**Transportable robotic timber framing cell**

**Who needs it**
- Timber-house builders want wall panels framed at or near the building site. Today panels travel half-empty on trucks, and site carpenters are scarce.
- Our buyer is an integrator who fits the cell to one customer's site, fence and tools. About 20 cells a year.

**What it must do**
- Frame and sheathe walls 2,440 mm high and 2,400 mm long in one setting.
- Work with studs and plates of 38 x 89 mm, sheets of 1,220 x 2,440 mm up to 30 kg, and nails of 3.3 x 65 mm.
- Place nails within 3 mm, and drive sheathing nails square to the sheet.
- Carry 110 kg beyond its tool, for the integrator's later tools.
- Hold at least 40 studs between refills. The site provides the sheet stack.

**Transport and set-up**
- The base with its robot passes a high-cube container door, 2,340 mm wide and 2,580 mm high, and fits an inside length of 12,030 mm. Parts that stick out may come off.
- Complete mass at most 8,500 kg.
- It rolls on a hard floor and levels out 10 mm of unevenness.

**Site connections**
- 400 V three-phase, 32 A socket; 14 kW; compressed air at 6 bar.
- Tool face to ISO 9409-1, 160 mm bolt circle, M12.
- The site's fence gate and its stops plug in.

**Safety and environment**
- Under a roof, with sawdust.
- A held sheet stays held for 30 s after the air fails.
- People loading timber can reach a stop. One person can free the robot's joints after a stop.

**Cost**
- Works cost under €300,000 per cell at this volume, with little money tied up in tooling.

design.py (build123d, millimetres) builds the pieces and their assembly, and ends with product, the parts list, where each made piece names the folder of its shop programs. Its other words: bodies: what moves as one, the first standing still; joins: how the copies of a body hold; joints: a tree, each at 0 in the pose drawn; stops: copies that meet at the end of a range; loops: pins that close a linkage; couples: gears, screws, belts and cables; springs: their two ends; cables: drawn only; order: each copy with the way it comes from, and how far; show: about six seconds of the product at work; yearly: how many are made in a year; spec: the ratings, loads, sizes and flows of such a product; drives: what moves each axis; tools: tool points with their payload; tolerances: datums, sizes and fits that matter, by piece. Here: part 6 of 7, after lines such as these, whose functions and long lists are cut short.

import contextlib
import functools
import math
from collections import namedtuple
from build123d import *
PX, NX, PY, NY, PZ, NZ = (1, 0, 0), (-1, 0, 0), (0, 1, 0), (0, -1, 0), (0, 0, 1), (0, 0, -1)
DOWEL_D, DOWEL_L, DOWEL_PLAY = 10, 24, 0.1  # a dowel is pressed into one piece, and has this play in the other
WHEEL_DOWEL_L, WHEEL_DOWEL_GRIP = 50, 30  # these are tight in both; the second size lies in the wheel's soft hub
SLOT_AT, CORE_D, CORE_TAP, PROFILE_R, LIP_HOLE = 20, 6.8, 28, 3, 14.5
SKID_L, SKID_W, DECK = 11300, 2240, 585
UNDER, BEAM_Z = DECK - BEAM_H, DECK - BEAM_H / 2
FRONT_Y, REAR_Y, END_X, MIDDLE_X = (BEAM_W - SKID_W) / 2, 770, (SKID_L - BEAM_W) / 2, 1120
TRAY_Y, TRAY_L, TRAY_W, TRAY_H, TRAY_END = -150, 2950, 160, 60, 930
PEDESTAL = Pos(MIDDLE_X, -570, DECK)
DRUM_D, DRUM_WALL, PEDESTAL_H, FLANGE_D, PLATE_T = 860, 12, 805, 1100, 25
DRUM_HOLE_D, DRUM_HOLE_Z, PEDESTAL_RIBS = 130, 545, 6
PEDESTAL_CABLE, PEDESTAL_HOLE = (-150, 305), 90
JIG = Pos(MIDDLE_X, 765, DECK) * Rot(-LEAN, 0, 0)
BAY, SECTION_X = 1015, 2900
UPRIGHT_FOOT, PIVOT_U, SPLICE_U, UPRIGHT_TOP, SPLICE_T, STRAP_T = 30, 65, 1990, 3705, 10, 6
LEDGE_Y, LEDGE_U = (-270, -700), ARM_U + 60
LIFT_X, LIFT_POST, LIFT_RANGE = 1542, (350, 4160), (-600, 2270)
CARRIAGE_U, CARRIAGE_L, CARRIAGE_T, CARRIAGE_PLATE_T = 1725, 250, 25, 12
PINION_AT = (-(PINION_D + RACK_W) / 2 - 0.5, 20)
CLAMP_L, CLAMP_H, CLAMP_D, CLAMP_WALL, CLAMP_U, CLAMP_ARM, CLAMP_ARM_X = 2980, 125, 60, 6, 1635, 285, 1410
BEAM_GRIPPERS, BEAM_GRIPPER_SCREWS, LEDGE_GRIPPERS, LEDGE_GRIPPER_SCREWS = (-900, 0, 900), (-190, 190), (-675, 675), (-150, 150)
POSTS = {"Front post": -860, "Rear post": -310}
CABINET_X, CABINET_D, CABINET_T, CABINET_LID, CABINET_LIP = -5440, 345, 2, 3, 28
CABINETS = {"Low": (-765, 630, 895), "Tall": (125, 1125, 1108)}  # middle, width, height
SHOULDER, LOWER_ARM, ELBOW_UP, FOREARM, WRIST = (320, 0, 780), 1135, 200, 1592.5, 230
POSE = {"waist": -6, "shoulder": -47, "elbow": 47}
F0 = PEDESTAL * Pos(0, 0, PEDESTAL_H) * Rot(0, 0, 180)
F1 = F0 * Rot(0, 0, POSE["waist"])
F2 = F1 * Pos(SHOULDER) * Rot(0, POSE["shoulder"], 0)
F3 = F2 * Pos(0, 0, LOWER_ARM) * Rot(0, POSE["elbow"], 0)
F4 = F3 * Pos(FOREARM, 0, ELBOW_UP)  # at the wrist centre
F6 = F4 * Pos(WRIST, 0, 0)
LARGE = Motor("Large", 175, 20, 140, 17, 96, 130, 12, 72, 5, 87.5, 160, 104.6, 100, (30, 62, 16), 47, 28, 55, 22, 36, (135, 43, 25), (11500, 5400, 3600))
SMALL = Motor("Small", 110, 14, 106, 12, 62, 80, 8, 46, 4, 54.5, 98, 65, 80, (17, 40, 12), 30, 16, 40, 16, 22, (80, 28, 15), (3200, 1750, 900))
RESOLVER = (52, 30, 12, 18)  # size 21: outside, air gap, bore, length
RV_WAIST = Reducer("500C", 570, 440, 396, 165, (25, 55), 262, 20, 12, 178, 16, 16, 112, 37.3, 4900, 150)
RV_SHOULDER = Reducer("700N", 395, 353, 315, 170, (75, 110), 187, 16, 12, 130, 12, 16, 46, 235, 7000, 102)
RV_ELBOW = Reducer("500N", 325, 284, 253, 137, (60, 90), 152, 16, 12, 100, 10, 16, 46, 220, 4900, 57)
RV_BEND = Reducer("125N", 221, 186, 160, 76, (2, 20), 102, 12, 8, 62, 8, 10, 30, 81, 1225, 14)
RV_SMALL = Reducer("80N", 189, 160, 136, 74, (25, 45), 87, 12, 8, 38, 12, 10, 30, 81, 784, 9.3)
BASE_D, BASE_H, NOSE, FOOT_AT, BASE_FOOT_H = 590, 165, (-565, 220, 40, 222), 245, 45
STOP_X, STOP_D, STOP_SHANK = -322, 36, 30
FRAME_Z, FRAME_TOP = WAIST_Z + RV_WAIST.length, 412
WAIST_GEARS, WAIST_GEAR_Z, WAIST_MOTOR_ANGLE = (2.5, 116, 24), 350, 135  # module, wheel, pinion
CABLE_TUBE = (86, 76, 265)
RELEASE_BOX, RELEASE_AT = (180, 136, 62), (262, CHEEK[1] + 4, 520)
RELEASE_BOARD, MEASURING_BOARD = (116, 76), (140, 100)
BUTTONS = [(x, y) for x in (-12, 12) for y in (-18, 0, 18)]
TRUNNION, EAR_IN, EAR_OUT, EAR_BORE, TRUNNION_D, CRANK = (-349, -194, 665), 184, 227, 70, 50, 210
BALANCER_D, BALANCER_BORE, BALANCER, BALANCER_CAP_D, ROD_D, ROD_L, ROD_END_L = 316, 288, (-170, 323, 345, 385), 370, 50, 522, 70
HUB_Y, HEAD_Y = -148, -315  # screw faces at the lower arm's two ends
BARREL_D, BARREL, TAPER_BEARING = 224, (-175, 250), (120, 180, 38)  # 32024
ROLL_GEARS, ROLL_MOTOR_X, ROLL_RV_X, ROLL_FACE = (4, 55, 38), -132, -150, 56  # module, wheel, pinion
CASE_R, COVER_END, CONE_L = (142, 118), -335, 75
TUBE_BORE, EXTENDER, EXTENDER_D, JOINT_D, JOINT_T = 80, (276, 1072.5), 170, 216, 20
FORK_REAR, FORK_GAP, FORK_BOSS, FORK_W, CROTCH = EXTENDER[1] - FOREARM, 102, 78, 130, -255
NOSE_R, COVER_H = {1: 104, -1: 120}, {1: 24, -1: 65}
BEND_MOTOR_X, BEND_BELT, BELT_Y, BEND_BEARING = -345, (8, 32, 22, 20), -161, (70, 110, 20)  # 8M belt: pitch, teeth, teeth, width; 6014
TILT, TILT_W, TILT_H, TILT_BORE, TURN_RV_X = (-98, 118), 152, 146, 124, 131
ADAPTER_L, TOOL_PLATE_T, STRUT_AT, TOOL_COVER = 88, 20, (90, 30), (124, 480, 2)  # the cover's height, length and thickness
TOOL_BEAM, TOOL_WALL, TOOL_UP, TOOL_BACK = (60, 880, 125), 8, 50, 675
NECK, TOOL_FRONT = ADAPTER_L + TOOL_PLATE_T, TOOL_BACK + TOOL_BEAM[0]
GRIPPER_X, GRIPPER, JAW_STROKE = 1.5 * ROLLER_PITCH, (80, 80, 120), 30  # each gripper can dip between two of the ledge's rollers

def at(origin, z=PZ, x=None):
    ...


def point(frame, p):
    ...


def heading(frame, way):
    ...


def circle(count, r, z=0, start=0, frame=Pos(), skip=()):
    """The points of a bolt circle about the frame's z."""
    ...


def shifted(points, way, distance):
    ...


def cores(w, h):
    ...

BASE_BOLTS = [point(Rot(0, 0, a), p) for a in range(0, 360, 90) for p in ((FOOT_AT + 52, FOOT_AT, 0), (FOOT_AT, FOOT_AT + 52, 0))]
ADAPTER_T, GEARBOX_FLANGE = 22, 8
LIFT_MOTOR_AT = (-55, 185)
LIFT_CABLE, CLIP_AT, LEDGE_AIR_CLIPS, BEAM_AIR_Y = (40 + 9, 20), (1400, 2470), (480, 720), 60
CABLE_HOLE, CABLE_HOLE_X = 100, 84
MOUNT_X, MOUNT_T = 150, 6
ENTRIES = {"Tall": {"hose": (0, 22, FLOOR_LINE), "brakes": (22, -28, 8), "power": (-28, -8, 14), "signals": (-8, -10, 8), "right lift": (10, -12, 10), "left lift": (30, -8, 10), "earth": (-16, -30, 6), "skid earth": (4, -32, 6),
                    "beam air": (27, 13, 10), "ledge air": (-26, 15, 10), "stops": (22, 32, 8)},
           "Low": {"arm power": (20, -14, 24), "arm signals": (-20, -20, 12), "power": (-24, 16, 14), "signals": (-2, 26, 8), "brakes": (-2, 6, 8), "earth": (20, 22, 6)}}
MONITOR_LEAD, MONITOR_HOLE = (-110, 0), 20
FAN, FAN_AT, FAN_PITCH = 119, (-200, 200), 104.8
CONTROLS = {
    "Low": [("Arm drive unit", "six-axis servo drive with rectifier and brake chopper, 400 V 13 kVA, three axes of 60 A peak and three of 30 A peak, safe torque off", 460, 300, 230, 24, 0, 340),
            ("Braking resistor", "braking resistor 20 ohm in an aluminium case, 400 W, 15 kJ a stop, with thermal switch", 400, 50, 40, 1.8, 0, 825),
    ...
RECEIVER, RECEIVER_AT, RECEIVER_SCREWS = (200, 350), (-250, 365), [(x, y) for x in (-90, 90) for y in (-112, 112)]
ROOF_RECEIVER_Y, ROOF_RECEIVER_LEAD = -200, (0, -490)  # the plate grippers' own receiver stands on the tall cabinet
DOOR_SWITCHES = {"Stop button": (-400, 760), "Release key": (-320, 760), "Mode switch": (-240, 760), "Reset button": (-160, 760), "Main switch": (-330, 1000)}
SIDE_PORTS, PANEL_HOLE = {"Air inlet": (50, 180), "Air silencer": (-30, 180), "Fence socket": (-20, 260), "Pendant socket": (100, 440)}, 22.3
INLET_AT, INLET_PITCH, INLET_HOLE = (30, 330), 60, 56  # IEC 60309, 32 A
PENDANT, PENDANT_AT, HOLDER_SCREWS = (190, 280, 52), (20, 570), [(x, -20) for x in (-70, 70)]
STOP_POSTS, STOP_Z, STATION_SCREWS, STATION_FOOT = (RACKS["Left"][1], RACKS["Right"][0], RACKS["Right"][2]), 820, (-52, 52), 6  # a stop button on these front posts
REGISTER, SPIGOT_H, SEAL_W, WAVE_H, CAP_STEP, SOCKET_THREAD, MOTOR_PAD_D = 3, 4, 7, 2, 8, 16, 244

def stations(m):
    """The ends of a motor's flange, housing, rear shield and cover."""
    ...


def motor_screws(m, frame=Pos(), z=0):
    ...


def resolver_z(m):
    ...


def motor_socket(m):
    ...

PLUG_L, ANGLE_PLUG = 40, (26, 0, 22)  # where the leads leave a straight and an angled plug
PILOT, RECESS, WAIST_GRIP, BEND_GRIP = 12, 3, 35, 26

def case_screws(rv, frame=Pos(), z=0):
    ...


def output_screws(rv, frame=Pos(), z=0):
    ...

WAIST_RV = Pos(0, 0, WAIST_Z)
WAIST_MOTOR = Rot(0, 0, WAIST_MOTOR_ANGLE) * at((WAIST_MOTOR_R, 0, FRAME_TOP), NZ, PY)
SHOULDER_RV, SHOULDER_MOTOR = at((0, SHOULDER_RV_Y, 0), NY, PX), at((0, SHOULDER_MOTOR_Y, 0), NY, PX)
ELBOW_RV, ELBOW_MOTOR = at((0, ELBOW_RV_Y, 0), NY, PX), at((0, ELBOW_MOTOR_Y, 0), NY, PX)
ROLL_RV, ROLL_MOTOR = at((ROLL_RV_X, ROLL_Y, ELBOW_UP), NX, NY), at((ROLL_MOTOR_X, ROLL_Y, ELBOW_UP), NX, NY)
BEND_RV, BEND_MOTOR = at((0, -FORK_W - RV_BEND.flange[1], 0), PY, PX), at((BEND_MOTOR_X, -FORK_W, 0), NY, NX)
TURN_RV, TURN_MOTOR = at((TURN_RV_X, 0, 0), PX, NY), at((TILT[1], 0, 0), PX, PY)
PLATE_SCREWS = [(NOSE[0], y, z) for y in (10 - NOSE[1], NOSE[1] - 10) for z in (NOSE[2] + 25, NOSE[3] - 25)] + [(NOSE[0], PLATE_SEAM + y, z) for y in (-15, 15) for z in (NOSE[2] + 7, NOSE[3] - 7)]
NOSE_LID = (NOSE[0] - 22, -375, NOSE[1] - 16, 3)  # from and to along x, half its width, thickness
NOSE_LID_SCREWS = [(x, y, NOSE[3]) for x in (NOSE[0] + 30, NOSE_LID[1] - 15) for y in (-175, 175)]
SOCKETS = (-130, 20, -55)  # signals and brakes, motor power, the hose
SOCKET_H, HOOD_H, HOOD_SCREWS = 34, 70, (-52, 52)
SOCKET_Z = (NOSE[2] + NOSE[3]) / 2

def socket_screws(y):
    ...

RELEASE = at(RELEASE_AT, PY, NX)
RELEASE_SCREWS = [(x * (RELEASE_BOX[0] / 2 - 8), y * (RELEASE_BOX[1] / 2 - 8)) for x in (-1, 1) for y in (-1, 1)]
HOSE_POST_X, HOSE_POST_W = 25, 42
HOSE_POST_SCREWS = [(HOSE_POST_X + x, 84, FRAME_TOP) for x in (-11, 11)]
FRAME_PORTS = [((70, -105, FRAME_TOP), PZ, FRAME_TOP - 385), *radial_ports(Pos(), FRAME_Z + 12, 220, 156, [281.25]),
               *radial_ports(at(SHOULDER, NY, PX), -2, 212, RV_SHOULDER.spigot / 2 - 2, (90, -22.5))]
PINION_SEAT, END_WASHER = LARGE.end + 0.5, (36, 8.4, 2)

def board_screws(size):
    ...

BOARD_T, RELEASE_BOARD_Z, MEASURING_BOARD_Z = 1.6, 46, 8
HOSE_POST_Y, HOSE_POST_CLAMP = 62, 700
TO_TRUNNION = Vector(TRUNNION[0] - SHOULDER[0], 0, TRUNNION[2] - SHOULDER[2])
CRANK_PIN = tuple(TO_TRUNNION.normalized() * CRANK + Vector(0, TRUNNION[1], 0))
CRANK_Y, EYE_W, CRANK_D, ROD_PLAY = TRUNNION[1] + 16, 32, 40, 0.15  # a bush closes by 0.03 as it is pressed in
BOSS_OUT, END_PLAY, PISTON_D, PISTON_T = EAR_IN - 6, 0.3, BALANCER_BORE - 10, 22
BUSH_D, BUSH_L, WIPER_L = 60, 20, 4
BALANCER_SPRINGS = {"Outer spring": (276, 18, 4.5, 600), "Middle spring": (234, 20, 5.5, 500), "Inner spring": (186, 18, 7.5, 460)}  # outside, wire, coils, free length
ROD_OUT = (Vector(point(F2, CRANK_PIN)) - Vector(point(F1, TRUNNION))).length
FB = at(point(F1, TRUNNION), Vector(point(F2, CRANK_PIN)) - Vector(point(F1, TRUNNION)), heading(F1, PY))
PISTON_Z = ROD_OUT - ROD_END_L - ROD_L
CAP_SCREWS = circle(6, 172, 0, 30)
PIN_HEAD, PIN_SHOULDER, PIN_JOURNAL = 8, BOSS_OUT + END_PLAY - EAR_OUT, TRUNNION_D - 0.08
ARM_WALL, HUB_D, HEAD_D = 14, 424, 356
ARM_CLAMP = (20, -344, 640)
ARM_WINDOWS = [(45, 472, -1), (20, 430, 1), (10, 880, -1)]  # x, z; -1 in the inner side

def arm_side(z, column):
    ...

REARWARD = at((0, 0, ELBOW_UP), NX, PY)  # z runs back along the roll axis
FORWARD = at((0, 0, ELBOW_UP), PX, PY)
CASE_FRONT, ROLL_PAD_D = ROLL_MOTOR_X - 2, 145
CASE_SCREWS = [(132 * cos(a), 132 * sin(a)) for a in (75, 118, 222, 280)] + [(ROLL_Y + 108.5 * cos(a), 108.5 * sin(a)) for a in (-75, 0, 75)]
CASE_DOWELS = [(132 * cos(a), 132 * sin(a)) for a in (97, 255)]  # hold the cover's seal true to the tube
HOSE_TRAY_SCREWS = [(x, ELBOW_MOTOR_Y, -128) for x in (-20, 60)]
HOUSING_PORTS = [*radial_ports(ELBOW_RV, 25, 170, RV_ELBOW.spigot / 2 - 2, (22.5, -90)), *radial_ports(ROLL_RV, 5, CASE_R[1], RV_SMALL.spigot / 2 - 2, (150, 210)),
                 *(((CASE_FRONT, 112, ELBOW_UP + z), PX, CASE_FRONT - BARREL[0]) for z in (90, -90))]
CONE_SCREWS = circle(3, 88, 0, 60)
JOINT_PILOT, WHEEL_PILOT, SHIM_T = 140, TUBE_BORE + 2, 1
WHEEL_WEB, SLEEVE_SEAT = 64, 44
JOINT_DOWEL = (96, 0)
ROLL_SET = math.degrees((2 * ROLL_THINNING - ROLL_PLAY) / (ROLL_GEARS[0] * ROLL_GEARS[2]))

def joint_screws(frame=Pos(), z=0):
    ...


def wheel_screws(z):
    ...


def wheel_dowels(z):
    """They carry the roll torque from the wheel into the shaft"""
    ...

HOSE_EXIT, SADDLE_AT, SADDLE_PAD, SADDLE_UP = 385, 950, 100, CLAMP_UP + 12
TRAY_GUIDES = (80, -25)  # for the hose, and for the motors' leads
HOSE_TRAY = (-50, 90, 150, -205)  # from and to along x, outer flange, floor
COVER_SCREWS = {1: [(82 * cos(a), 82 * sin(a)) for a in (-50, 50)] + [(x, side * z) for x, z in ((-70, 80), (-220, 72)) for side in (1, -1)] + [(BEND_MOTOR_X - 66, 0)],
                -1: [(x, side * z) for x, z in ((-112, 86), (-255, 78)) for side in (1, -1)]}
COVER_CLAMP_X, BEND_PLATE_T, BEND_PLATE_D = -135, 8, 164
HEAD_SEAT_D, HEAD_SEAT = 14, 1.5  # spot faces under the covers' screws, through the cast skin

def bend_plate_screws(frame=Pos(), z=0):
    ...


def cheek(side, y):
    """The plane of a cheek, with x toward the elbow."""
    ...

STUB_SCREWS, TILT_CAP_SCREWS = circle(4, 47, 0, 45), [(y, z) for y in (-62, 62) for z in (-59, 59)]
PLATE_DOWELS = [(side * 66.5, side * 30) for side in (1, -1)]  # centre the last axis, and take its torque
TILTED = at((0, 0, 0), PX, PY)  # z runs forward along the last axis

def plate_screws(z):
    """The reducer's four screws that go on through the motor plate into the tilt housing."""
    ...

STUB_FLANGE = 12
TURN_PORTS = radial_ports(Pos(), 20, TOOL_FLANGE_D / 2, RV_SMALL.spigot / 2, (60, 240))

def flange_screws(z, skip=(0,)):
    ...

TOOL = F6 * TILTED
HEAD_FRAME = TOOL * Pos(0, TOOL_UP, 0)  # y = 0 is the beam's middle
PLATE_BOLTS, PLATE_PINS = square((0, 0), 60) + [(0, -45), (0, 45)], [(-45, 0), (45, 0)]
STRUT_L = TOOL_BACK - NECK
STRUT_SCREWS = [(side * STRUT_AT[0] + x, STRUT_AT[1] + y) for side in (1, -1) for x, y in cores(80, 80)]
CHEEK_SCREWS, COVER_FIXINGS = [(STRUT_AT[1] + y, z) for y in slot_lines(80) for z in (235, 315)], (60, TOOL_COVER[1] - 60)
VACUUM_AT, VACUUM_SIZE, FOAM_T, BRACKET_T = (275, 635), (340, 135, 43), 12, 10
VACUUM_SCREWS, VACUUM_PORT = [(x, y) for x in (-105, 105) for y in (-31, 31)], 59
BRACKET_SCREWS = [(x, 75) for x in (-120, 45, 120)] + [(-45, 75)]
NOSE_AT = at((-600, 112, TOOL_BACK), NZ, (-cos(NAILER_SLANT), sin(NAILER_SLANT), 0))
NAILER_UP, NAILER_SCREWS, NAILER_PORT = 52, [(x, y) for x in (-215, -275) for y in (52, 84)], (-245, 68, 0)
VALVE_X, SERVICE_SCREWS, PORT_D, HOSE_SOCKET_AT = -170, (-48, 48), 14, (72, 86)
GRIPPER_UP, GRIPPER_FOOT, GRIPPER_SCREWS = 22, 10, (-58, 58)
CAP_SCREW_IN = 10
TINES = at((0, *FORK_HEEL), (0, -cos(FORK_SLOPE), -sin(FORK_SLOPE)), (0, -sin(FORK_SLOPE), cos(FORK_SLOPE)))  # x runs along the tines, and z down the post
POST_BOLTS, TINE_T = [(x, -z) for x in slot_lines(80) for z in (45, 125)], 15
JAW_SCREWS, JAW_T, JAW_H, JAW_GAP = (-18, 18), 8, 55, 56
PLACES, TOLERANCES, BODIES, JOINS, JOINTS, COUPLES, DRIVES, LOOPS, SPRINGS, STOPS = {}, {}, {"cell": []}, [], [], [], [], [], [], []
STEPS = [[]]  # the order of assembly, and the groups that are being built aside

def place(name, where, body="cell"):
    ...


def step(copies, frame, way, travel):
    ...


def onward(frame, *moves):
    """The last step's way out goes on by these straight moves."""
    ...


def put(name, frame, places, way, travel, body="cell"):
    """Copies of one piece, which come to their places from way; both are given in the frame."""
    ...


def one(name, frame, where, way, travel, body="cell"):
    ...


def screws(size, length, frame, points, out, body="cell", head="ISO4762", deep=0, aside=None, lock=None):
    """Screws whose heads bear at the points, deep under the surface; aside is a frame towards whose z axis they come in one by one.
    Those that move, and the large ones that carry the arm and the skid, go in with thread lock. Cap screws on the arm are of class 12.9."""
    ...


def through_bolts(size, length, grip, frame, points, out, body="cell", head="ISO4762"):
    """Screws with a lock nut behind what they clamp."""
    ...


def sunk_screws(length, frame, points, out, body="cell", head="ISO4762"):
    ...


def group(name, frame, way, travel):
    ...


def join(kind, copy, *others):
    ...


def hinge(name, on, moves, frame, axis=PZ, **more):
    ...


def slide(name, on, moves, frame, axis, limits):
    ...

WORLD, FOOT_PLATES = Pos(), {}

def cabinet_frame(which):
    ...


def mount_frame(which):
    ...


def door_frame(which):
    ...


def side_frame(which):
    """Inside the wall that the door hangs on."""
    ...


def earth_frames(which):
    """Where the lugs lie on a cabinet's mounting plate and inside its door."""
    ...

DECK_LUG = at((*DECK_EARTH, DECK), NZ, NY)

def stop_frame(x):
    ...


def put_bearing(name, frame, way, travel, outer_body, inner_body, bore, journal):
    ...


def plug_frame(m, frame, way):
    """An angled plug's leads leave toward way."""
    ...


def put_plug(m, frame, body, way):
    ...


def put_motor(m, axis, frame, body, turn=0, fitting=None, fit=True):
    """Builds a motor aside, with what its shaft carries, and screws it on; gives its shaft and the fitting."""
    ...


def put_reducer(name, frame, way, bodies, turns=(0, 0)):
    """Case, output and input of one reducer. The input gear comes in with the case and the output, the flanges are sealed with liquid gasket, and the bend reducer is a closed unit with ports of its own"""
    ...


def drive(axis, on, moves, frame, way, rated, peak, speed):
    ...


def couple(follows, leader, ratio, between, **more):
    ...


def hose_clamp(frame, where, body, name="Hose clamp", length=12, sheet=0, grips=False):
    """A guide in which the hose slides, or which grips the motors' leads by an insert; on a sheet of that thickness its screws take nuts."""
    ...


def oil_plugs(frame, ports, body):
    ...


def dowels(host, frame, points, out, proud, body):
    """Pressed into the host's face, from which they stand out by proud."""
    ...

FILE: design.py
def lay_waist():
    body, rv = "turning frame", RV_WAIST
    spin = POSE["waist"]
    with group("waist", F0, PZ, 100):
        base = one("Base", F0, Pos(), PZ, 50)
        join("press", one("Stop pin", F0, Pos(STOP_X, 0, NOSE[3] + 45), PZ, 50), base)
        _, output, sleeve = put_reducer("Waist", F0 * WAIST_RV, PZ, ("cell", body, "waist wheel"), (spin, spin + WAIST_MOTOR_ANGLE))
        screws(rv.bolt, 50, F0, case_screws(rv, WAIST_RV, rv.flange[1]), PZ)
        gear = F1 * Pos(0, 0, WAIST_GEAR_Z) * Rot(0, 0, WAIST_MOTOR_ANGLE)
        wheel = one("Waist wheel", gear, Pos(), PZ, 30, "waist wheel")
        screws(8, 30, gear, circle(8, 65, 18), PZ, "waist wheel")
        join("press", one("Waist seal", gear, Pos(), PZ, 30, "waist wheel"), wheel)
        frame = one("Turning frame", F1, Pos(), PZ, 150, body)
        screws(rv.out, 60, F1, output_screws(rv, z=FRAME_Z - WAIST_GRIP), NZ, body, deep=FRAME_Z - WAIST_GRIP)
        join("press", one("Cable tube", F1, Pos(0, 0, FRAME_TOP), PZ, CABLE_TUBE[2] + 10, body), frame)
    screws(24, 70, F0, shifted(BASE_BOLTS, PZ, BASE_FOOT_H), PZ, head="ISO4017", aside=F0)
    rear = F0 * at((NOSE[0], 0, SOCKET_Z), NX, NY)
    for name in ("Connector plate", "Blank plate"):
        one(name, rear, Pos(), PZ, 30)
    screws(6, 16, F0, shifted(PLATE_SCREWS, NX, 4), NX)
    put("Base socket", rear, [Pos(-y, 0, 4) for y in SOCKETS], PZ, 40)
    screws(4, 10, rear, [(a, b, 9) for y in SOCKETS for a, b in socket_screws(y)], PZ)
    put("Base plug", rear, [Pos(-y, 0, 4 + SOCKET_H) for y in SOCKETS], PZ, 40)
    screws(5, 16, rear, [(-y, s, 10 + SOCKET_H) for y in SOCKETS for s in HOOD_SCREWS], PZ)
    one("Nose lid", F0, Pos(0, 0, NOSE[3]), PZ, 20)
    screws(6, 12, F0, shifted(NOSE_LID_SCREWS, PZ, NOSE_LID[3]), PZ, head="ISO7380")
    oil_plugs(F1, FRAME_PORTS, body)

    def pinion(spun, rotor, shaft):
        join("press", shaft, copy := one("Waist pinion", spun, Pos(), PZ, 60, rotor))
        one("End washer", spun, Pos(0, 0, PINION_SEAT), PZ, 15, rotor)
        screws(8, 16, spun, [(0, 0, PINION_SEAT + END_WASHER[2])], PZ, rotor, "ISO7380")
        return copy

    _, small = put_motor(LARGE, "waist", F1 * WAIST_MOTOR, body, 180 / WAIST_GEARS[2], pinion)
    drive("waist", "cell", body, F1, PZ, 4900, 9800, 100)
    hinge("waist wheel", body, "waist wheel", gear)
    couple("waist wheel", "waist", rv.ratio, [sleeve, output], unit=True)
    couple("waist rotor", "waist wheel", WAIST_GEARS[1] / WAIST_GEARS[2], [small, wheel])
    one("Hose post", F1, at((HOSE_POST_X - HOSE_POST_W / 2, 0, FRAME_TOP), PX, PY), PZ, 400, body)
    screws(6, 16, F1, shifted(HOSE_POST_SCREWS, PZ, 4), PZ, body)
    hose_clamp(F1, at((HOSE_POST_X, HOSE_POST_Y, HOSE_POST_CLAMP), NY, PZ), body, sheet=4)
    box = F1 * RELEASE
    with group("release box", box, PZ, 50):
        join("press", one("Release box", box, Pos(), PZ, 10, body), *put("Button boot", box, [Pos(x, y, RELEASE_BOX[2]) for x, y in BUTTONS], PZ, 10, body))
        facing_in = Pos(0, 0, BOARD_T) * Rot(0, 180, 0)  # the measuring board's plugs and cell are reached with the box off
        for name, size, z, turn in (("Brake release board", RELEASE_BOARD, RELEASE_BOARD_Z, Pos()), ("Measuring board", MEASURING_BOARD, MEASURING_BOARD_Z, facing_in)):
            one(name, box, Pos(0, 0, z) * turn, NZ, z + 10, body)
            put("Board screw", box, [at((x, y, z), NZ) for x, y in board_screws(size)], NZ, z + 15, body)
    screws(5, 65, box, [(x, y, RELEASE_BOX[2] - 7) for x, y in RELEASE_SCREWS], PZ, body)
    return frame


def lay_shoulder(frame):
    on, body, rv = "turning frame", "lower arm", RV_SHOULDER
    axis = F1 * Pos(SHOULDER)
    _, output, gear = put_reducer("Shoulder", axis * SHOULDER_RV, PZ, (on, body, "shoulder rotor"), (-POSE["shoulder"], 0))
    screws(rv.bolt, 55, axis, case_screws(rv, SHOULDER_RV, rv.flange[1]), NY, on, deep=320)
    join("press", put_motor(LARGE, "shoulder", axis * SHOULDER_MOTOR, on)[0], gear)
    arm = one("Lower arm", F2, Pos(), NY, 150, body)
    screws(rv.out, 60, F2, [(x, HUB_Y, z) for x, _, z in output_screws(rv, SHOULDER_RV)], NY, body, deep=240)
    for x, z, side in ARM_WINDOWS[1:]:
        wall = arm_side(z, 3 if side > 0 else 4) + side * ARM_WALL / 2
        join("press", one("Window grommet", F2, at((x, wall, z), PY, PZ), (0, -side, 0), 40, body), arm)
    hose_clamp(F2, at(ARM_CLAMP, NY, PZ), body, length=16)
    drive("shoulder", on, body, F2, PY, 7000, 17500, 90)
    couple("shoulder rotor", "shoulder", rv.ratio, [gear, output], unit=True)
    rear, lid, _, nose = BALANCER
    crank = F2 * at((CRANK_PIN[0], CRANK_Y, CRANK_PIN[2]), NY, PX)
    with group("balancer", FB, NZ, 900):
        housing = one("Balancer housing", FB, Pos(), PZ, 10, "balancer")
        for mouth, bushes in [(at((side * BOSS_OUT, 0, 0), (side, 0, 0)), 1) for side in (1, -1)] + [(Pos(0, 0, nose), 2)]:
            for k in range(bushes)[::-1]:
                join("press", housing, one("Balancer bush", FB * mouth, Pos(0, 0, -WIPER_L - k * BUSH_L), PZ, 60, "balancer"))
            join("press", housing, one("Balancer wiper", FB * mouth, Pos(), PZ, 20, "balancer"))
        springs = [one(name, FB, Pos(0, 0, PISTON_Z), NZ, lid - rear, "balancer") for name in BALANCER_SPRINGS]
        one("Balancer rod", FB, Pos(0, 0, PISTON_Z), PZ, ROD_L, "balancer rod")
        one("Balancer piston", FB, Pos(0, 0, PISTON_Z), NZ, 200, "balancer rod")
        screws(20, 50, FB, [(0, 0, PISTON_Z - PISTON_T)], NZ, "balancer rod")
        one("Balancer cap", FB, at((0, 0, rear), NZ, PX), NZ, 30, "balancer")
        screws(8, 30, FB, shifted(CAP_SCREWS, PZ, rear + 20), PZ, "balancer")
        step([place("Rod end", FB * Pos(0, 0, ROD_OUT), "balancer rod"), ring := place("Rod end ring", crank, body)], FB, PZ, 50)
    x, y, z = TRUNNION
    join("press", frame, *(one("Trunnion pin", F1, at((x, y + side * EAR_OUT, z), (0, side, 0)), (0, side, 0), 80, on) for side in (1, -1)))
    for side in (1, -1):
        one("Grease nipple", F1, at((x, y + side * (EAR_OUT + PIN_HEAD), z), (0, side, 0)), (0, side, 0), 15, on)
    join("press", one("Crank pin", crank, Pos(), PZ, 100, body), arm, ring)
    hinge("balancer", on, "balancer", FB, PX, range=[-35, 3])
    shortest = TO_TRUNNION.length - CRANK
    slide("balancer rod", "balancer", "balancer rod", FB, PZ, [round(shortest - ROD_OUT - 1), round(shortest + 226 - ROD_OUT)])
    LOOPS.append({"between": ["balancer rod", body], "at": point(F2, CRANK_PIN), "axis": heading(F1, PY)})
    SPRINGS.extend({"copy": spring, "from": ["balancer rod", point(FB, (0, 0, PISTON_Z))], "to": ["balancer", point(FB, (0, 0, lid))]} for spring in springs)


def lay_roll(housing):
    body, forward, rearward, (rear, nose), rv = "upper arm", F3 * FORWARD, F3 * REARWARD, BARREL, RV_SMALL
    with group("tube", forward, PZ, 500):
        shaft = one("Tube shaft", forward, Pos(), PZ, 10, "forearm")
        seal = one("Tube seal", forward, Pos(0, 0, nose - 12), NZ, 450, body)
        front = put_bearing("Tube bearing", forward * Pos(0, 0, nose - 14 - TAPER_BEARING[2]), NZ, 450, body, "forearm", housing, shaft)
    join("press", seal, housing)
    put_bearing("Tube bearing", forward * Pos(0, 0, rear), NZ, 60, body, "forearm", housing, shaft)
    mesh = 180 / ROLL_GEARS[2]
    _, output, gear = put_reducer("Small", F3 * ROLL_RV, PZ, (body, "roll pinion", "roll rotor"), (mesh, 0))
    screws(rv.bolt, 35, F3, case_screws(rv, ROLL_RV, rv.flange[1]), NX, body)
    join("press", put_motor(SMALL, "roll", F3 * ROLL_MOTOR, body)[0], gear)
    hub, face = rearward * Pos(0, 0, -rear), F3 * ROLL_RV * Pos(0, 0, rv.length) * Rot(0, 0, mesh)
    one("Bearing shim", hub, Pos(0, 0, -SHIM_T), PZ, 100, "forearm")
    wheel = one("Roll wheel", hub, Pos(), PZ, 100, "forearm")
    screws(10, 80, hub, wheel_screws(WHEEL_WEB), PZ, "forearm")
    for pin in put("Wheel dowel", hub, [Pos(q) for q in wheel_dowels(WHEEL_DOWEL_GRIP - WHEEL_DOWEL_L)], PZ, WHEEL_DOWEL_L + WHEEL_WEB, "forearm"):
        join("press", pin, wheel, shaft)
    join("press", one("Roll sleeve", hub, Pos(), PZ, 80, "forearm"), wheel)
    pinion, _ = (one("Roll pinion", face, Pos(0, 0, z) * Rot(0, 0, turn), PZ, 70, "roll pinion") for z, turn in ((0, ROLL_SET), (ROLL_FACE / 2, -ROLL_SET)))
    screws(rv.out, 75, face, output_screws(rv, z=ROLL_FACE), PZ, "roll pinion")
    dowels(housing, rearward, [(a, b, -rear) for a, b in CASE_DOWELS], PZ, DOWEL_L / 2, body)
    cover = one("Gear cover", rearward, Pos(), PZ, 170, body)
    join("press", one("Cover seal", rearward, Pos(0, 0, -COVER_END), PZ, 20, body), cover)
    screws(6, 55, rearward, [(a, b, -CASE_FRONT) for a, b in CASE_SCREWS], NZ, body)
    one("Hose cone", rearward, Pos(0, 0, -COVER_END), PZ, 30, body)
    screws(5, 16, rearward, shifted(CONE_SCREWS, PZ, 8 - COVER_END), PZ, body)
    hinge("roll pinion", body, "roll pinion", face)
    couple("roll pinion", "roll", ROLL_GEARS[1] / ROLL_GEARS[2], [pinion, wheel])
    couple("roll rotor", "roll pinion", -rv.ratio, [gear, output], unit=True)
    return shaft


def lay_elbow():
    on, body, rv, forward = "lower arm", "upper arm", RV_ELBOW, F3 * FORWARD
    with group("elbow", F3, PY, 150):  # built at the bench, where an anvil backs the reducer's input through its output's bore
        housing = one("Arm housing", F3, Pos(), PY, 10, body)
        oil_plugs(F3, HOUSING_PORTS, body)
        _, output, gear = put_reducer("Elbow", F3 * ELBOW_RV, PZ, (body, on, "elbow rotor"), (POSE["elbow"], 0))
        screws(rv.bolt, 50, F3, case_screws(rv, ELBOW_RV, rv.flange[1]), NY, body)
        with group("hose tray", F3, PY, 300):
            one("Hose tray", F3, at((HOSE_TRAY[0], 0, 0), PX, PY), PY, 50, body)
            for y in TRAY_GUIDES:
                hose_clamp(F3, Pos(sum(HOSE_TRAY[:2]) / 2, y, HOSE_TRAY[3]), body, sheet=4, grips=y == TRAY_GUIDES[1])
        screws(8, 16, F3, shifted(HOSE_TRAY_SCREWS, PY, 6), PY, body)
        onward(F3, (400, 0, 0))
        couple("elbow rotor", "elbow", -rv.ratio, [gear, output], unit=True)
        shaft = lay_roll(housing)
        join("press", put_motor(LARGE, "elbow", F3 * ELBOW_MOTOR, body)[0], gear)
    screws(rv.out, 60, F2, [(x, HEAD_Y, z + LOWER_ARM) for x, _, z in output_screws(rv, ELBOW_RV)], NY, on)
    drive("elbow", on, body, F3, PY, 4900, 12250, 90)
    drive("roll", body, "forearm", forward, PZ, 1100, 2700, 170)
    dowels(shaft, forward, [(*JOINT_DOWEL, EXTENDER[0])], PZ, DOWEL_L / 2, "forearm")
    extender = one("Arm extender", forward, Pos(), PZ, 30, "forearm")
    dowels(extender, forward, [(*JOINT_DOWEL, EXTENDER[1])], PZ, DOWEL_L / 2, "forearm")
    screws(10, 40, forward, joint_screws(z=EXTENDER[0] + JOINT_T), PZ, "forearm", aside=forward)
    hose_clamp(forward, at((SADDLE_PAD, 0, SADDLE_AT), PX, PZ), "forearm", "Hose saddle", 16)


def lay_wrist():
    on, body, rv = "forearm", "wrist", RV_BEND
    forward, tilted = F3 * FORWARD, F4 * TILTED
    one("Centring ring", forward, Pos(0, 0, EXTENDER[1]), PZ, 20, on)
    fork = one("Wrist fork", F4, Pos(), PX, 30, on)
    screws(10, 35, forward, joint_screws(z=EXTENDER[1] - JOINT_T), NZ, on, aside=forward)
    one("Tilt housing", tilted, Pos(), PZ, 250, body)
    belt_plane = F4 * cheek(-1, -BELT_Y)
    with group("bend reducer", F4 * BEND_RV, NZ, 250):  # its pulley is pressed on at the bench, where an anvil backs the input through the output's bore
        _, output, spindle = put_reducer("Bend", F4 * BEND_RV, NZ, (on, body, "bend pulley"))
        large = one("Reducer pulley", belt_plane, Pos(), PZ, 40, "bend pulley")
        join("press", large, spindle)
    screws(rv.bolt, 35, F4, case_screws(rv, BEND_RV, rv.flange[0]), NY, on, deep=40)
    screws(rv.out, 40, F4, output_screws(rv, BEND_RV, rv.length - BEND_GRIP), NY, body, deep=rv.length - BEND_GRIP)
    stub = F4 * at((0, TILT_W / 2, 0), PY, PX)
    axle = one("Stub axle", stub, Pos(), PZ, 80, body)
    screws(8, 25, stub, shifted(STUB_SCREWS, PZ, STUB_FLANGE), PZ, body)
    put_bearing("Bend bearing", F4 * at((0, FORK_W - BEND_BEARING[2], 0), PY, PX), PZ, 40, on, body, fork, axle)

    def plate_and_pulley(spun, rotor, shaft):
        one("Bend motor plate", spun, Pos(), PZ, 60, on)
        screws(SMALL.bolt, 25, spun, motor_screws(SMALL, z=-SMALL.shield), NZ, on)
        with group("motor pulley", spun, PZ, 50):  # the belt hangs behind this pulley's flange, and slides over the reducer's pulley as the motor goes in
            copy = one("Motor pulley", spun, Pos(0, 0, -BELT_Y - FORK_W), PZ, 50, rotor)
            band = one("Bend belt", belt_plane, Pos(), NZ, 40, on)
        join("press", shaft, copy)
        return copy, band

    motor = F4 * BEND_MOTOR
    _, (small, belt) = put_motor(SMALL, "bend", motor, on, 0, plate_and_pulley, False)
    STEPS[-1][-1]["from"] = heading(motor, PZ)
    screws(6, 20, motor, bend_plate_screws(z=BEND_PLATE_T), PZ, on)
    put_plug(SMALL, motor, on, PX)
    onward(motor, (0, 0, -80))
    drive("bend", on, body, F4, PY, 1080, 3000, 120)
    hinge("bend pulley", on, "bend pulley", belt_plane)
    couple("bend pulley", "bend", rv.ratio, [spindle, output], unit=True)
    COUPLES.append({"follows": "bend rotor", "drive": "bend pulley", "between": [small, large], "belt": belt})
    for name, side, length, head in (("Cable cover", 1, 35, "ISO7380"), ("Belt cover", -1, 80, "ISO4762")):
        one(name, F4, cheek(side, FORK_W), (0, side, 0), 80, on)
        screws(6, length, F4, [(x, side * (FORK_W + COVER_H[side] - HEAD_SEAT), z) for x, z in COVER_SCREWS[side]], (0, side, 0), on, head)
    hose_clamp(F4, at((COVER_CLAMP_X, FORK_W + COVER_H[1], 0), PY, PX), on)

    def motor_plate(spun, rotor, shaft):
        copy = one("Turn motor plate", spun, Pos(), PZ, 60, body)
        screws(SMALL.bolt, 25, spun, motor_screws(SMALL, z=-SMALL.shield), NZ, body)
        dowels(copy, spun, [(x, y, 0) for x, y in PLATE_DOWELS], NZ, DOWEL_L / 2, body)
        oil_plugs(spun, TURN_PORTS, body)

    rv, motor = RV_SMALL, F4 * TURN_MOTOR
    shaft, _ = put_motor(SMALL, "turn", motor, body, 0, motor_plate, False)
    STEPS[-1][-1]["from"] = heading(motor, PZ)
    put_plug(SMALL, motor, body, PX)
    frame = F4 * TURN_RV
    case, output, gear = put_reducer("Small", frame, PZ, (body, "tool", "turn rotor"), (0, 180))
    join("press", shaft, gear)
    screws(rv.bolt, 80, frame, plate_screws(rv.flange[1]), PZ, body)
    screws(rv.bolt, 35, frame, [q for q in case_screws(rv, z=rv.flange[1]) if q not in plate_screws(rv.flange[1])], PZ, body)
    join("press", one("Flange seal", frame, Pos(), PZ, 40, body), case)
    cap = tilted * at((0, 0, TILT[0]), NZ, PX)
    one("Tilt cap", cap, Pos(), PZ, 30, body)
    screws(5, 16, cap, [(a, b, 7) for a, b in TILT_CAP_SCREWS], PZ, body, deep=40)
    onward(F4, (0, 0, 300))
    flange = one("Tool flange", TOOL, Pos(), PZ, 30, "tool")
    screws(rv.out, 20, TOOL, output_screws(rv, z=TURN_RV_X + rv.length - WRIST + 8), PZ, "tool")
    join("press", one("Flange dowel", TOOL, Pos(0, 80, -14), PZ, 30, "tool"), flange)
    drive("turn", body, "tool", F6, PX, 720, 1900, 190)
    couple("turn rotor", "turn", -rv.ratio, [gear, output], unit=True)

def lay_tool():
    body, (depth, length, height), (x0, y0) = "tool", TOOL_BEAM, STRUT_AT
    adapter = one("Tool adapter", TOOL, Pos(), PZ, 30, body)
    dowels(adapter, TOOL, [(x, y, ADAPTER_L) for x, y in PLATE_PINS], PZ, DOWEL_L / 2, body)
    screws(12, 35, TOOL, flange_screws(16, range(0, 12, 2)), PZ, body)
    with group("tool neck", TOOL, PZ, 30):
        one("Tool plate", TOOL, Pos(0, 0, ADAPTER_L), PZ, 10, body)
        put("Tool strut", TOOL, [Pos(side * x0, y0, NECK) * Rot(0, 0, 90 - 90 * side) for side in (1, -1)], PZ, 20, body)
        screws(8, 40, TOOL, [(x, y, ADAPTER_L) for x, y in STRUT_SCREWS], NZ, body)
        socket = TOOL * at((*HOSE_SOCKET_AT, ADAPTER_L), NZ, PY)
        one("Hose socket", socket, Pos(), PZ, 20, body)
        screws(6, 16, socket, [(0, y, 7) for y in SERVICE_SCREWS], PZ, body)
    screws(10, 45, TOOL, [(x, y, NECK) for x, y in PLATE_BOLTS], PZ, body)
    fork = TOOL * TINES
    with group("fork", TOOL, NY, 300):
        one("Fork post", fork, Rot(180, 0, 0), PZ, 10, body)
        for side in (1, -1):
            one("Fork cheek", TOOL, at((side * (40 + SPLICE_T / 2) + SPLICE_T / 2, 0, 0), NX, PZ), (side, 0, 0), 20, body)
        through_bolts(8, 110, 80 + 2 * SPLICE_T, fork, [(x, -40 - SPLICE_T, z) for x, z in POST_BOLTS], NY, body)
        one("Fork tines", fork, Pos(), PZ, 30, body)
        screws(8, 35, fork, [(x, y, TINE_T) for x, y in cores(80, 80)], PZ, body)
    fixings = [(side * (x0 - SLOT_AT), y0 - 40, NECK + 1 + z) for side in (1, -1) for z in COVER_FIXINGS]
    put("Slot nut", TOOL, [at(q, NY, PZ) for q in fixings[::2]], PZ, STRUT_L, body)
    put("Slot nut", TOOL, [at(q, NY, PZ) for q in fixings[1::2]], PZ, STRUT_L, body)
    for side in (1, -1):
        sunk_screws(80, TOOL, [(side * (x0 + 40), y, z) for y, z in CHEEK_SCREWS], (side, 0, 0), body)
        one("Tool cover", TOOL, at((side * x0, y0, NECK + 1 + TOOL_COVER[1] * (side < 0)), (0, 0, side), (side, 0, 0)), (side, 0, 0), 150, body)
    screws(8, 12, TOOL, shifted(fixings, NY, TOOL_COVER[2]), NY, body, "ISO7380")
    middle = TOOL_BACK + depth / 2
    with group("tool beam", TOOL, PZ, 100):
        one("Tool beam", HEAD_FRAME, at((-length / 2, 0, middle), PX, NZ), PZ, 30, body)
        one("Nailer", HEAD_FRAME * NOSE_AT, Pos(), PZ, 30, body)
        screws(6, 20, HEAD_FRAME * NOSE_AT, [(x, y, 10) for x, y in NAILER_SCREWS], PZ, body, deep=80)
        for name, x, z, out in (("Valve block", VALVE_X, TOOL_BACK, NZ), ("Ejector", 0, TOOL_BACK, NZ), ("Camera", 0, TOOL_FRONT, PZ)):
            frame = HEAD_FRAME * at((x, 0, z), out, PX)
            one(name, frame, Pos(), PZ, 20, body)
            screws(6, 16, frame, [(0, y, 7) for y in SERVICE_SCREWS], PZ, body)
    screws(8, 30, TOOL, [(x, y, TOOL_BACK + TOOL_WALL) for x, y in STRUT_SCREWS], PZ, body, deep=depth)
    for side in (1, -1):
        one("Tool end cap", HEAD_FRAME, at((side * length / 2, 0, middle), (side, 0, 0), PZ), (side, 0, 0), 25, body)
        one("Cap screw", HEAD_FRAME, Pos(side * (length / 2 - CAP_SCREW_IN), 0, TOOL_FRONT), PZ, 25, body)
        frame = HEAD_FRAME * at((side * VACUUM_AT[0], height / 2, VACUUM_AT[1]), PY, NX)
        one("Vacuum bracket", frame, Pos(), PZ, 20, body)
        screws(6, 20, frame, [(*q, BRACKET_T) for q in BRACKET_SCREWS], PZ, body, "ISO7380")
        frame *= Pos(0, 0, BRACKET_T)
        *case, foam = step([place(f"Vacuum gripper {part}", frame * Rot(0, 0, turn), body) for part, turn in (("head", 0), ("head", 180), ("body", 0), ("foam", 0))], frame, PZ, 30)
        join("glue", foam, *case)
        screws(6, 55, frame, [(x, y, VACUUM_SIZE[2]) for x, y in VACUUM_SCREWS], PZ, body, "ISO7380", FOAM_T)
    for name, side in (("left jaw", 1), ("right jaw", -1)):
        frame = HEAD_FRAME * at((side * GRIPPER_X, GRIPPER_UP - GRIPPER[0] / 2, TOOL_FRONT + GRIPPER_FOOT + GRIPPER[2] / 2), PY, PX)
        unit = step([place("Gripper body", frame, body), place("Gripper slide", frame, name)], frame, NY, 20)
        screws(8, 20, frame, [(x, GRIPPER[2] / 2 - 1, GRIPPER[0] / 2) for x in GRIPPER_SCREWS], NY, body)
        for way, z, carrier in ((1, GRIPPER[0] + 0.5, name), (-1, GRIPPER[0], body)):
            one("Gripper jaw", frame, at((-40 * way, way * JAW_GAP / 2, z), (way, 0, 0), (0, way, 0)), PZ, 20, carrier)
            screws(8, 20, frame, [(x, way * (JAW_GAP / 2 + 20), z + JAW_T) for x in JAW_SCREWS], PZ, carrier)
        slide(name, body, name, frame * Pos(0, JAW_GAP / 2, GRIPPER[0]), NY, [0, JAW_STROKE])
        STOPS.extend({"joint": name, "at": end, "between": unit[::-1]} for end in (0, JAW_STROKE))
        DRIVES.append({"joint": name, "by": unit, "rated": 1650, "peak": 1850, "speed": 150})


def lay_arm():
    lay_shoulder(lay_waist())
    lay_elbow()
    lay_wrist()
    lay_tool()


# ================================================================ cables
CABLES = []


def via(body, frame, *points):
    return [(body, Vector(point(frame, p))) for p in points]


def in_bundle(line, across, up):
    """The points of one lead of a bundle whose middle runs along the line."""
    ends = [Vector(p) for p in (line[0], *line, line[-1])]
    return [point(at(p, after - before, Vector(PZ).cross(after - before)), (across, up)) for before, p, after in zip(ends, line, ends[2:])]


def cable(d, finish, *runs):
    way = [stop for run in runs for stop in run]
    ends = [way[0], *way, way[-1]]
    tangents = [after[1] - before[1] for before, after in zip(ends, ends[2:])]
    CABLES.append({"d": d, "finish": finish, "through": [[body, tuple(p), tuple(t.normalized())] for (body, p), t in zip(way, tangents)]})


def plug(body, frame, m, side=0, way=PX):
    """The last stretch into a motor's plug."""
    x, _, z = ANGLE_PLUG
    ends = ((side, 0, PLUG_L + 30), (side / 2, 0, PLUG_L)) if m is LARGE else ((x + 30, side, z), (x, side / 2, z))
    return via(body, plug_frame(m, frame, way), *ends)


def motor_leads(m, body, frame):
    """Under the cover: from the socket to the winding, the brake and the resolver"""
    _, end, rear, _ = stations(m)
    (where, out), x, sensor = motor_socket(m), 6 - m.brake[0] / 2, resolver_z(m) + RESOLVER[3]
    pins, brake_end = shifted([where], out, -8) + shifted([where], out, -17), rear - m.brake[1]
    cable(4, "black rubber", via(body, frame, *pins, (x, 0, rear - 12), (x, 0, end), (x - 2, 0, end + REGISTER + 2)))
    cable(2, "black rubber", via(body, frame * Pos(0, 3.5, 0), *pins, (x + 6, 0, brake_end + 8)))
    cable(2, "black rubber", via(body, frame * Pos(0, -3.5, 0), *pins, (x + 2, 0, brake_end - 4), (-25, 0, sensor + 5), (-21, 0, sensor)))


def terminal(name, across=0):
    """The stretch that leaves a unit in a cabinet by its underside."""
    which, (_, _, _, h, depth, _, a, b) = next((which, unit) for which, units in CONTROLS.items() for unit in units if unit[0] == name)
    return via("cell", mount_frame(which), *((a + across, b - h / 2 - drop, depth / 2) for drop in (0, 45)))


def door_terminal(name):
    frame, where = (door_frame, DOOR_SWITCHES[name]) if name in DOOR_SWITCHES else (side_frame, SIDE_PORTS.get(name, INLET_AT))
    return via("cell", frame("Tall"), *((*where, z) for z in (-43, -75)))


def lug(frame):
    """The stretch that leaves an earth lug."""
    return via("cell", frame, (23, 0, 3.6), (50, 0, 14), (70, 0, 45))


def past_units(which, y, stretch):
    """Down behind the door, from the height of that stretch."""
    return via("cell", cabinet_frame(which), (-125, y, stretch[-1][1].Z - DECK - 45), (-125, y, 160), (0, y / 2, 100))


def out_of(which, name):
    """Down through a cabinet's cable entry."""
    x, y, _ = ENTRIES[which][name]
    return via("cell", cabinet_frame(which), *((CABLE_HOLE_X + x, y, z) for z in (50, 10, -20, -70)))


def between_cabinets(name):
    x = CABINET_X + CABLE_HOLE_X + ENTRIES["Tall"][name][0]
    return out_of("Tall", name) + via("cell", WORLD, *((x, y, DECK - 130) for y in (20, -660))) + out_of("Low", name)[::-1]


def along_tray(y, end):
    z = UNDER - 27
    return via("cell", WORLD, (-5150, TRAY_Y + y, z + 30), (-4990, TRAY_Y + y, z + 2), (-4800, TRAY_Y + y, z), (-2500, TRAY_Y + y, z), (end - 150, TRAY_Y + y, z), (end, TRAY_Y + y, z + 6))


def up_pedestal(x, y):
    a, b = PEDESTAL_CABLE
    return via("cell", PEDESTAL, (a + x, b + y, -70), (a + x, b + y, 60), (2 * x - 40, 2 * y + 120, 400))


def lay_cell_cables():
    grey, black, earth = "#8d9196 rubber", "black rubber", "#9ab52a rubber"
    cable(14, grey, door_terminal("Supply inlet"), via("cell", cabinet_frame("Tall"), (-90, 440, 480), (-120, 500, 760)), door_terminal("Main switch")[::-1])
    for d, switch, last in ((12, "Main switch", terminal("Breaker block", -90)), (6, "Stop button", terminal("Safety controller", -120)), (8, "Release key", terminal("Contactor pair", -30)),
                            (6, "Mode switch", terminal("Safety controller", -90)), (6, "Reset button", terminal("Safety controller", -75))):
        cable(d, grey, door_terminal(switch), [("cell", last[1][1] + Vector(-150, 0, -10))], last[::-1])
    for d, start, a, end, b in ((12, "Breaker block", 100, "Contactor pair", -50), (8, "Breaker block", 40, "Power supply", 30), (8, "Breaker block", 85, "Contactor pair", -15), (8, "Contactor pair", 0, "Beam drive", -50), (6, "Power supply", -30, "Breaker block", 70),
                                (6, "Breaker block", 10, "Safety controller", 120), (6, "Breaker block", 120, "Vision computer", 60), (6, "Safety controller", 60, "Contactor pair", -70), (6, "Safety controller", 0, "Vision computer", -60),
                                (6, "Safety controller", 90, "Beam drive", 0), (6, "Safety controller", -60, "Air unit", -65), (6, "Vision computer", 0, "Air unit", -45), (6, "Arm computer", 0, "Arm drive unit", 0)):
        first, last = terminal(start, a), terminal(end, b)
        cable(d, grey, first, [(body, p + Vector(-150, 0, -30)) for body, p in (first[1], last[1])], last[::-1])
    for name, across in (("Pendant socket", -140), ("Fence socket", -105)):
        first, last = door_terminal(name), terminal("Safety controller", across)
        cable(8, grey, first, [("cell", Vector(first[1][1].X + 20, last[1][1].Y + 50, last[1][1].Z - 50))], last[::-1])
    (a, b), (c, d), out = SIDE_PORTS["Pendant socket"], PENDANT_AT, CABINET_T + 30
    cable(8, black, via("cell", side_frame("Tall"), (a, b, out), (a, b - 8, out + 30), (a - 25, b - 40, out + 40), (c + 10, b - 15, out + 15), (c, d - 50, 26), (c, d, 26)))
    # The stop stations lie in series, each contact in its own channel.
    y, z, lane = POSTS["Front post"], UNDER - 27, -68
    gland = lambda x, side: (via("cell", stop_frame(x), (20 * side, -52, 30), (20 * side, -120, 30))
                             + via("cell", WORLD, (x - 70, y - 20 * side, UNDER + 150), (x - 70, y + 80, UNDER + 55 - 12 * side), (x - 130, TRAY_Y - 170, UNDER + 55 - 12 * side), (x - 140 + 20 * side, TRAY_Y + lane - 2, UNDER + 28),
                                   (x - 140 + 70 * side, TRAY_Y + lane + 2, z + 10), (x - 140 + 170 * side, TRAY_Y + lane, z)))
    cable(8, grey, first := terminal("Safety controller", -30), past_units("Tall", 110, first), out_of("Tall", "stops"), along_tray(lane, 0)[:3], gland(STOP_POSTS[0], -1)[::-1])
    for start, end in zip(STOP_POSTS, STOP_POSTS[1:]):
        cable(8, grey, gland(start, 1), gland(end, -1)[::-1])
    for name, start, end, x in (("power", "Contactor pair", "Arm drive unit", -22), ("signals", "Safety controller", "Arm computer", -4), ("brakes", "Contactor pair", "Arm computer", 14)):
        first, last = terminal(start, 72 + x), terminal(end, 150 + 2 * x)
        cable(ENTRIES["Low"][name][2], grey, first, past_units("Tall", 80 + x, first), between_cabinets(name), past_units("Low", 64 + x, last)[::-1] if name != "power" else [], last[::-1])
    # The earth bar reaches each cabinet, each door and the skid; the arm and the lift motors are earthed by their cables.
    (tall, tall_door), (low, low_door), bar = earth_frames("Tall"), earth_frames("Low"), terminal("Breaker block", -20)
    cable(6, earth, bar, past_units("Tall", 200, bar), lug(tall)[::-1])
    cable(6, earth, lug(tall), lug(tall_door)[::-1])
    cable(6, earth, lug(tall), out_of("Tall", "skid earth"), lug(DECK_LUG)[::-1])
    cable(6, earth, lug(tall), between_cabinets("earth"), lug(low)[::-1])
    cable(6, earth, lug(low), via("cell", cabinet_frame("Low"), (0, 200, 110), (-100, 200, 125), (-118, 240, 200), (-118, 280, 290)), lug(low_door)[::-1])
    top, (x, y) = CABINETS["Low"][2], MONITOR_LEAD
    cable(8, black, terminal("Arm computer", -100), via("cell", cabinet_frame("Low"), (x, 40, 600), (x, y, top - 30), (x, y, top + 25), (-27, 0, top + 70)))
    (_, _, w0, _, _, _, _, z0), (_, _, w1, _, _, _, _, z1) = CONTROLS["Low"][:2]  # from the drive unit's side, past the computer, to the braking resistor
    x = w0 / 2 + 35
    cable(10, grey, via("cell", mount_frame("Low"), *((*q, 28) for q in ((w0 / 2, z0), (x - 10, z0 + 10), (x, z0 + 50), (x, z1 - 50), (x - 15, z1 - 10), (w1 / 2, z1)))))
    cable(4, black, terminal("Arm computer", -180), via("cell", door_frame("Low"), (FAN_AT[0], 500, -45), (FAN_AT[0], FAN_AT[1] + 100, -25), (FAN_AT[0], FAN_AT[1] + FAN / 2, -20)))
    # The floor cables come up inside the pedestal, leave by the drum's hole, and are plugged into the base from outside
    for which, name, unit, socket, lane in (("Low", "arm power", "Arm drive unit", SOCKETS[1], -20), ("Low", "arm signals", "Arm computer", SOCKETS[0], -54), ("Tall", "hose", "Air unit", SOCKETS[2], 20)):
        x, y, d = ENTRIES[which][name]
        hole, gland, across = PLATE_T + DRUM_HOLE_Z - PEDESTAL_H, NOSE[0] - 4 - SOCKET_H - HOOD_H, (socket - SOCKETS[2]) / 3
        cable(d, grey, first := terminal(unit, 60 * (which == "Low")), past_units("Low", -60, first) if d < 20 else [], out_of(which, name), along_tray(lane, 760), up_pedestal(x, y),
              via("cell", F0, (-220, across, hole - 20), (-DRUM_D / 2, across, hole), (-600, socket / 2, hole + 30), (gland - 95, socket, -20), (gland - 70, socket, SOCKET_Z - 25), (gland, socket, SOCKET_Z)))
    for side, y, name in ((1, 66, "right lift"), (-1, 52, "left lift")):
        x, post, loop = MIDDLE_X + side * (LIFT_X + 92), JIG * Pos(side * LIFT_X, 0, 0), side * 92
        motor = JIG * Pos(side * (LIFT_X + PINION_AT[0] + LIFT_MOTOR_AT[0]), -CARRIAGE_T - CARRIAGE_PLATE_T - ADAPTER_T - 160, CARRIAGE_U + PINION_AT[1] + LIFT_MOTOR_AT[1])
        clipped = [(side * LIFT_CABLE[0], LIFT_CABLE[1], u) for u in (600, CLIP_AT[0] - 30, CLIP_AT[0] + 30, CLIP_AT[1] - 60, CLIP_AT[1] + 20)]
        cable(10, "#c4c5c6 rubber", terminal("Beam drive", 25 + 20 * side), out_of("Tall", name), along_tray(y, min(x - 200, 900)),
              via("cell", WORLD, (x - 140, TRAY_Y + 70, UNDER + 36)) * (side < 0), via("cell", WORLD, (x, 200, UNDER - 22), (x, 480, UNDER + 120), (x, 640, DECK + 40)),
              via("cell", post, (loop, 20, 330), *clipped, (side * 70, -15, 2560), (loop, -50, 2500), (loop, -50, 1100), (loop, -100, 1030)),
              via("clamp beam", motor, (side * 183, 70, -700), (side * 183, 40, -100), (side * 130, 5, 0), (side * 61, 0, 0)))
    # Holding air for the plates' grippers; each line carries the leads of their vacuum switches
    pale, blue, post, face = "#c4c5c6 rubber", "#1f5f9f rubber", JIG * Pos(LIFT_X, 0, 0), -CARRIAGE_T - CARRIAGE_PLATE_T - CLAMP_ARM - CLAMP_D / 2
    x, loop, low = MIDDLE_X + LIFT_X + 112, 112, CLAMP_U - CLAMP_H / 2 + 40
    ejector = lambda x: via("clamp beam", JIG, (x + 70, face, low + 42), (x + 12, face, low + 26), (x, face, low))
    cable(10, pale, terminal("Air unit", -110), out_of("Tall", "beam air"), along_tray(39, 880), via("cell", WORLD, (1250, TRAY_Y + 160, UNDER - 24), (x, 190, UNDER - 22), (x, 480, UNDER + 120), (x, 660, DECK + 40)),
          via("cell", post, (loop, BEAM_AIR_Y, 330), *((LIFT_CABLE[0], BEAM_AIR_Y, u) for u in (600, CLIP_AT[0] - 30, CLIP_AT[0] + 30, CLIP_AT[1] - 60, CLIP_AT[1] + 20)), (85, 10, 2590), (loop, -50, 2500), (loop, -50, 1100), (loop, -100, 1030)),
          via("clamp beam", JIG, (LIFT_X + loop, -150, 1250), (LIFT_X + 40, -190, CLAMP_U - 90), (LIFT_X - 10, -270, CLAMP_U - 5), (LIFT_X - 20, face + 12, CLAMP_U), (CLAMP_L / 2 - 30, face - 6, CLAMP_U), (CLAMP_ARM_X - 100, face - 6, CLAMP_U)),
          ejector(BEAM_GRIPPERS[-1]))
    for start, end in zip(BEAM_GRIPPERS[::-1], BEAM_GRIPPERS[-2::-1]):
        cable(10, blue, via("clamp beam", JIG, (start, face, low), (start - 12, face, low + 26), (start - 70, face, low + 42)), ejector(end))
    x, behind, u = LIFT_CABLE[0] - BAY, LEDGE_Y[0] + 20, LEDGE_U + 45
    inlet = lambda x, side: via("cell", JIG, (x + side * 200, behind + 45, u), (x + side * 130, behind + 28, u), (x + side * 120, behind, u))
    cable(10, pale, terminal("Air unit", -90), out_of("Tall", "ledge air"), along_tray(0.5, MIDDLE_X + x - 130), via("cell", WORLD, (MIDDLE_X + x - 50, TRAY_Y + 60, UNDER + 36), (MIDDLE_X + x, 200, UNDER + 60), (MIDDLE_X + x, 480, UNDER + 120), (MIDDLE_X + x, 640, DECK + 40)),
          via("cell", JIG, (x + 10, LIFT_CABLE[1], 330), *((x, LIFT_CABLE[1], v + s) for v in LEDGE_AIR_CLIPS for s in (-30, 30)), (x + 10, -20, 860), (x + 30, -140, u - 10)), inlet(LEDGE_GRIPPERS[0], -1))
    cable(10, pale, inlet(LEDGE_GRIPPERS[0], 1)[::-1], inlet(LEDGE_GRIPPERS[1], -1))
    a, b = RECEIVER_AT
    cable(12, blue, terminal("Air unit", 105), via("cell", mount_frame("Tall"), (300, 135, 110), (60, 190, 150), (a + RECEIVER[1] / 2 + 70, b - 40, 115), (a + RECEIVER[1] / 2, b, MOUNT_T + RECEIVER[0] / 2 + 4)))
    # From the air unit's side up through the roof, to the plate grippers' receiver
    (x, y), top = ROOF_RECEIVER_LEAD, CABINETS["Tall"][2]
    cable(8, blue, via("cell", mount_frame("Tall"), (450, 310, 45), (485, 325, 45), (500, 360, 45), (500, 850, 110)),
          via("cell", cabinet_frame("Tall"), (x, y, top - 60), (x, y, top - 10), (x, y, top + 25), (x, y + 23, top + 81), (x, y + 70, top + 101), (x, ROOF_RECEIVER_Y - RECEIVER[1] / 2, top + RECEIVER[0] / 2 + 4)))
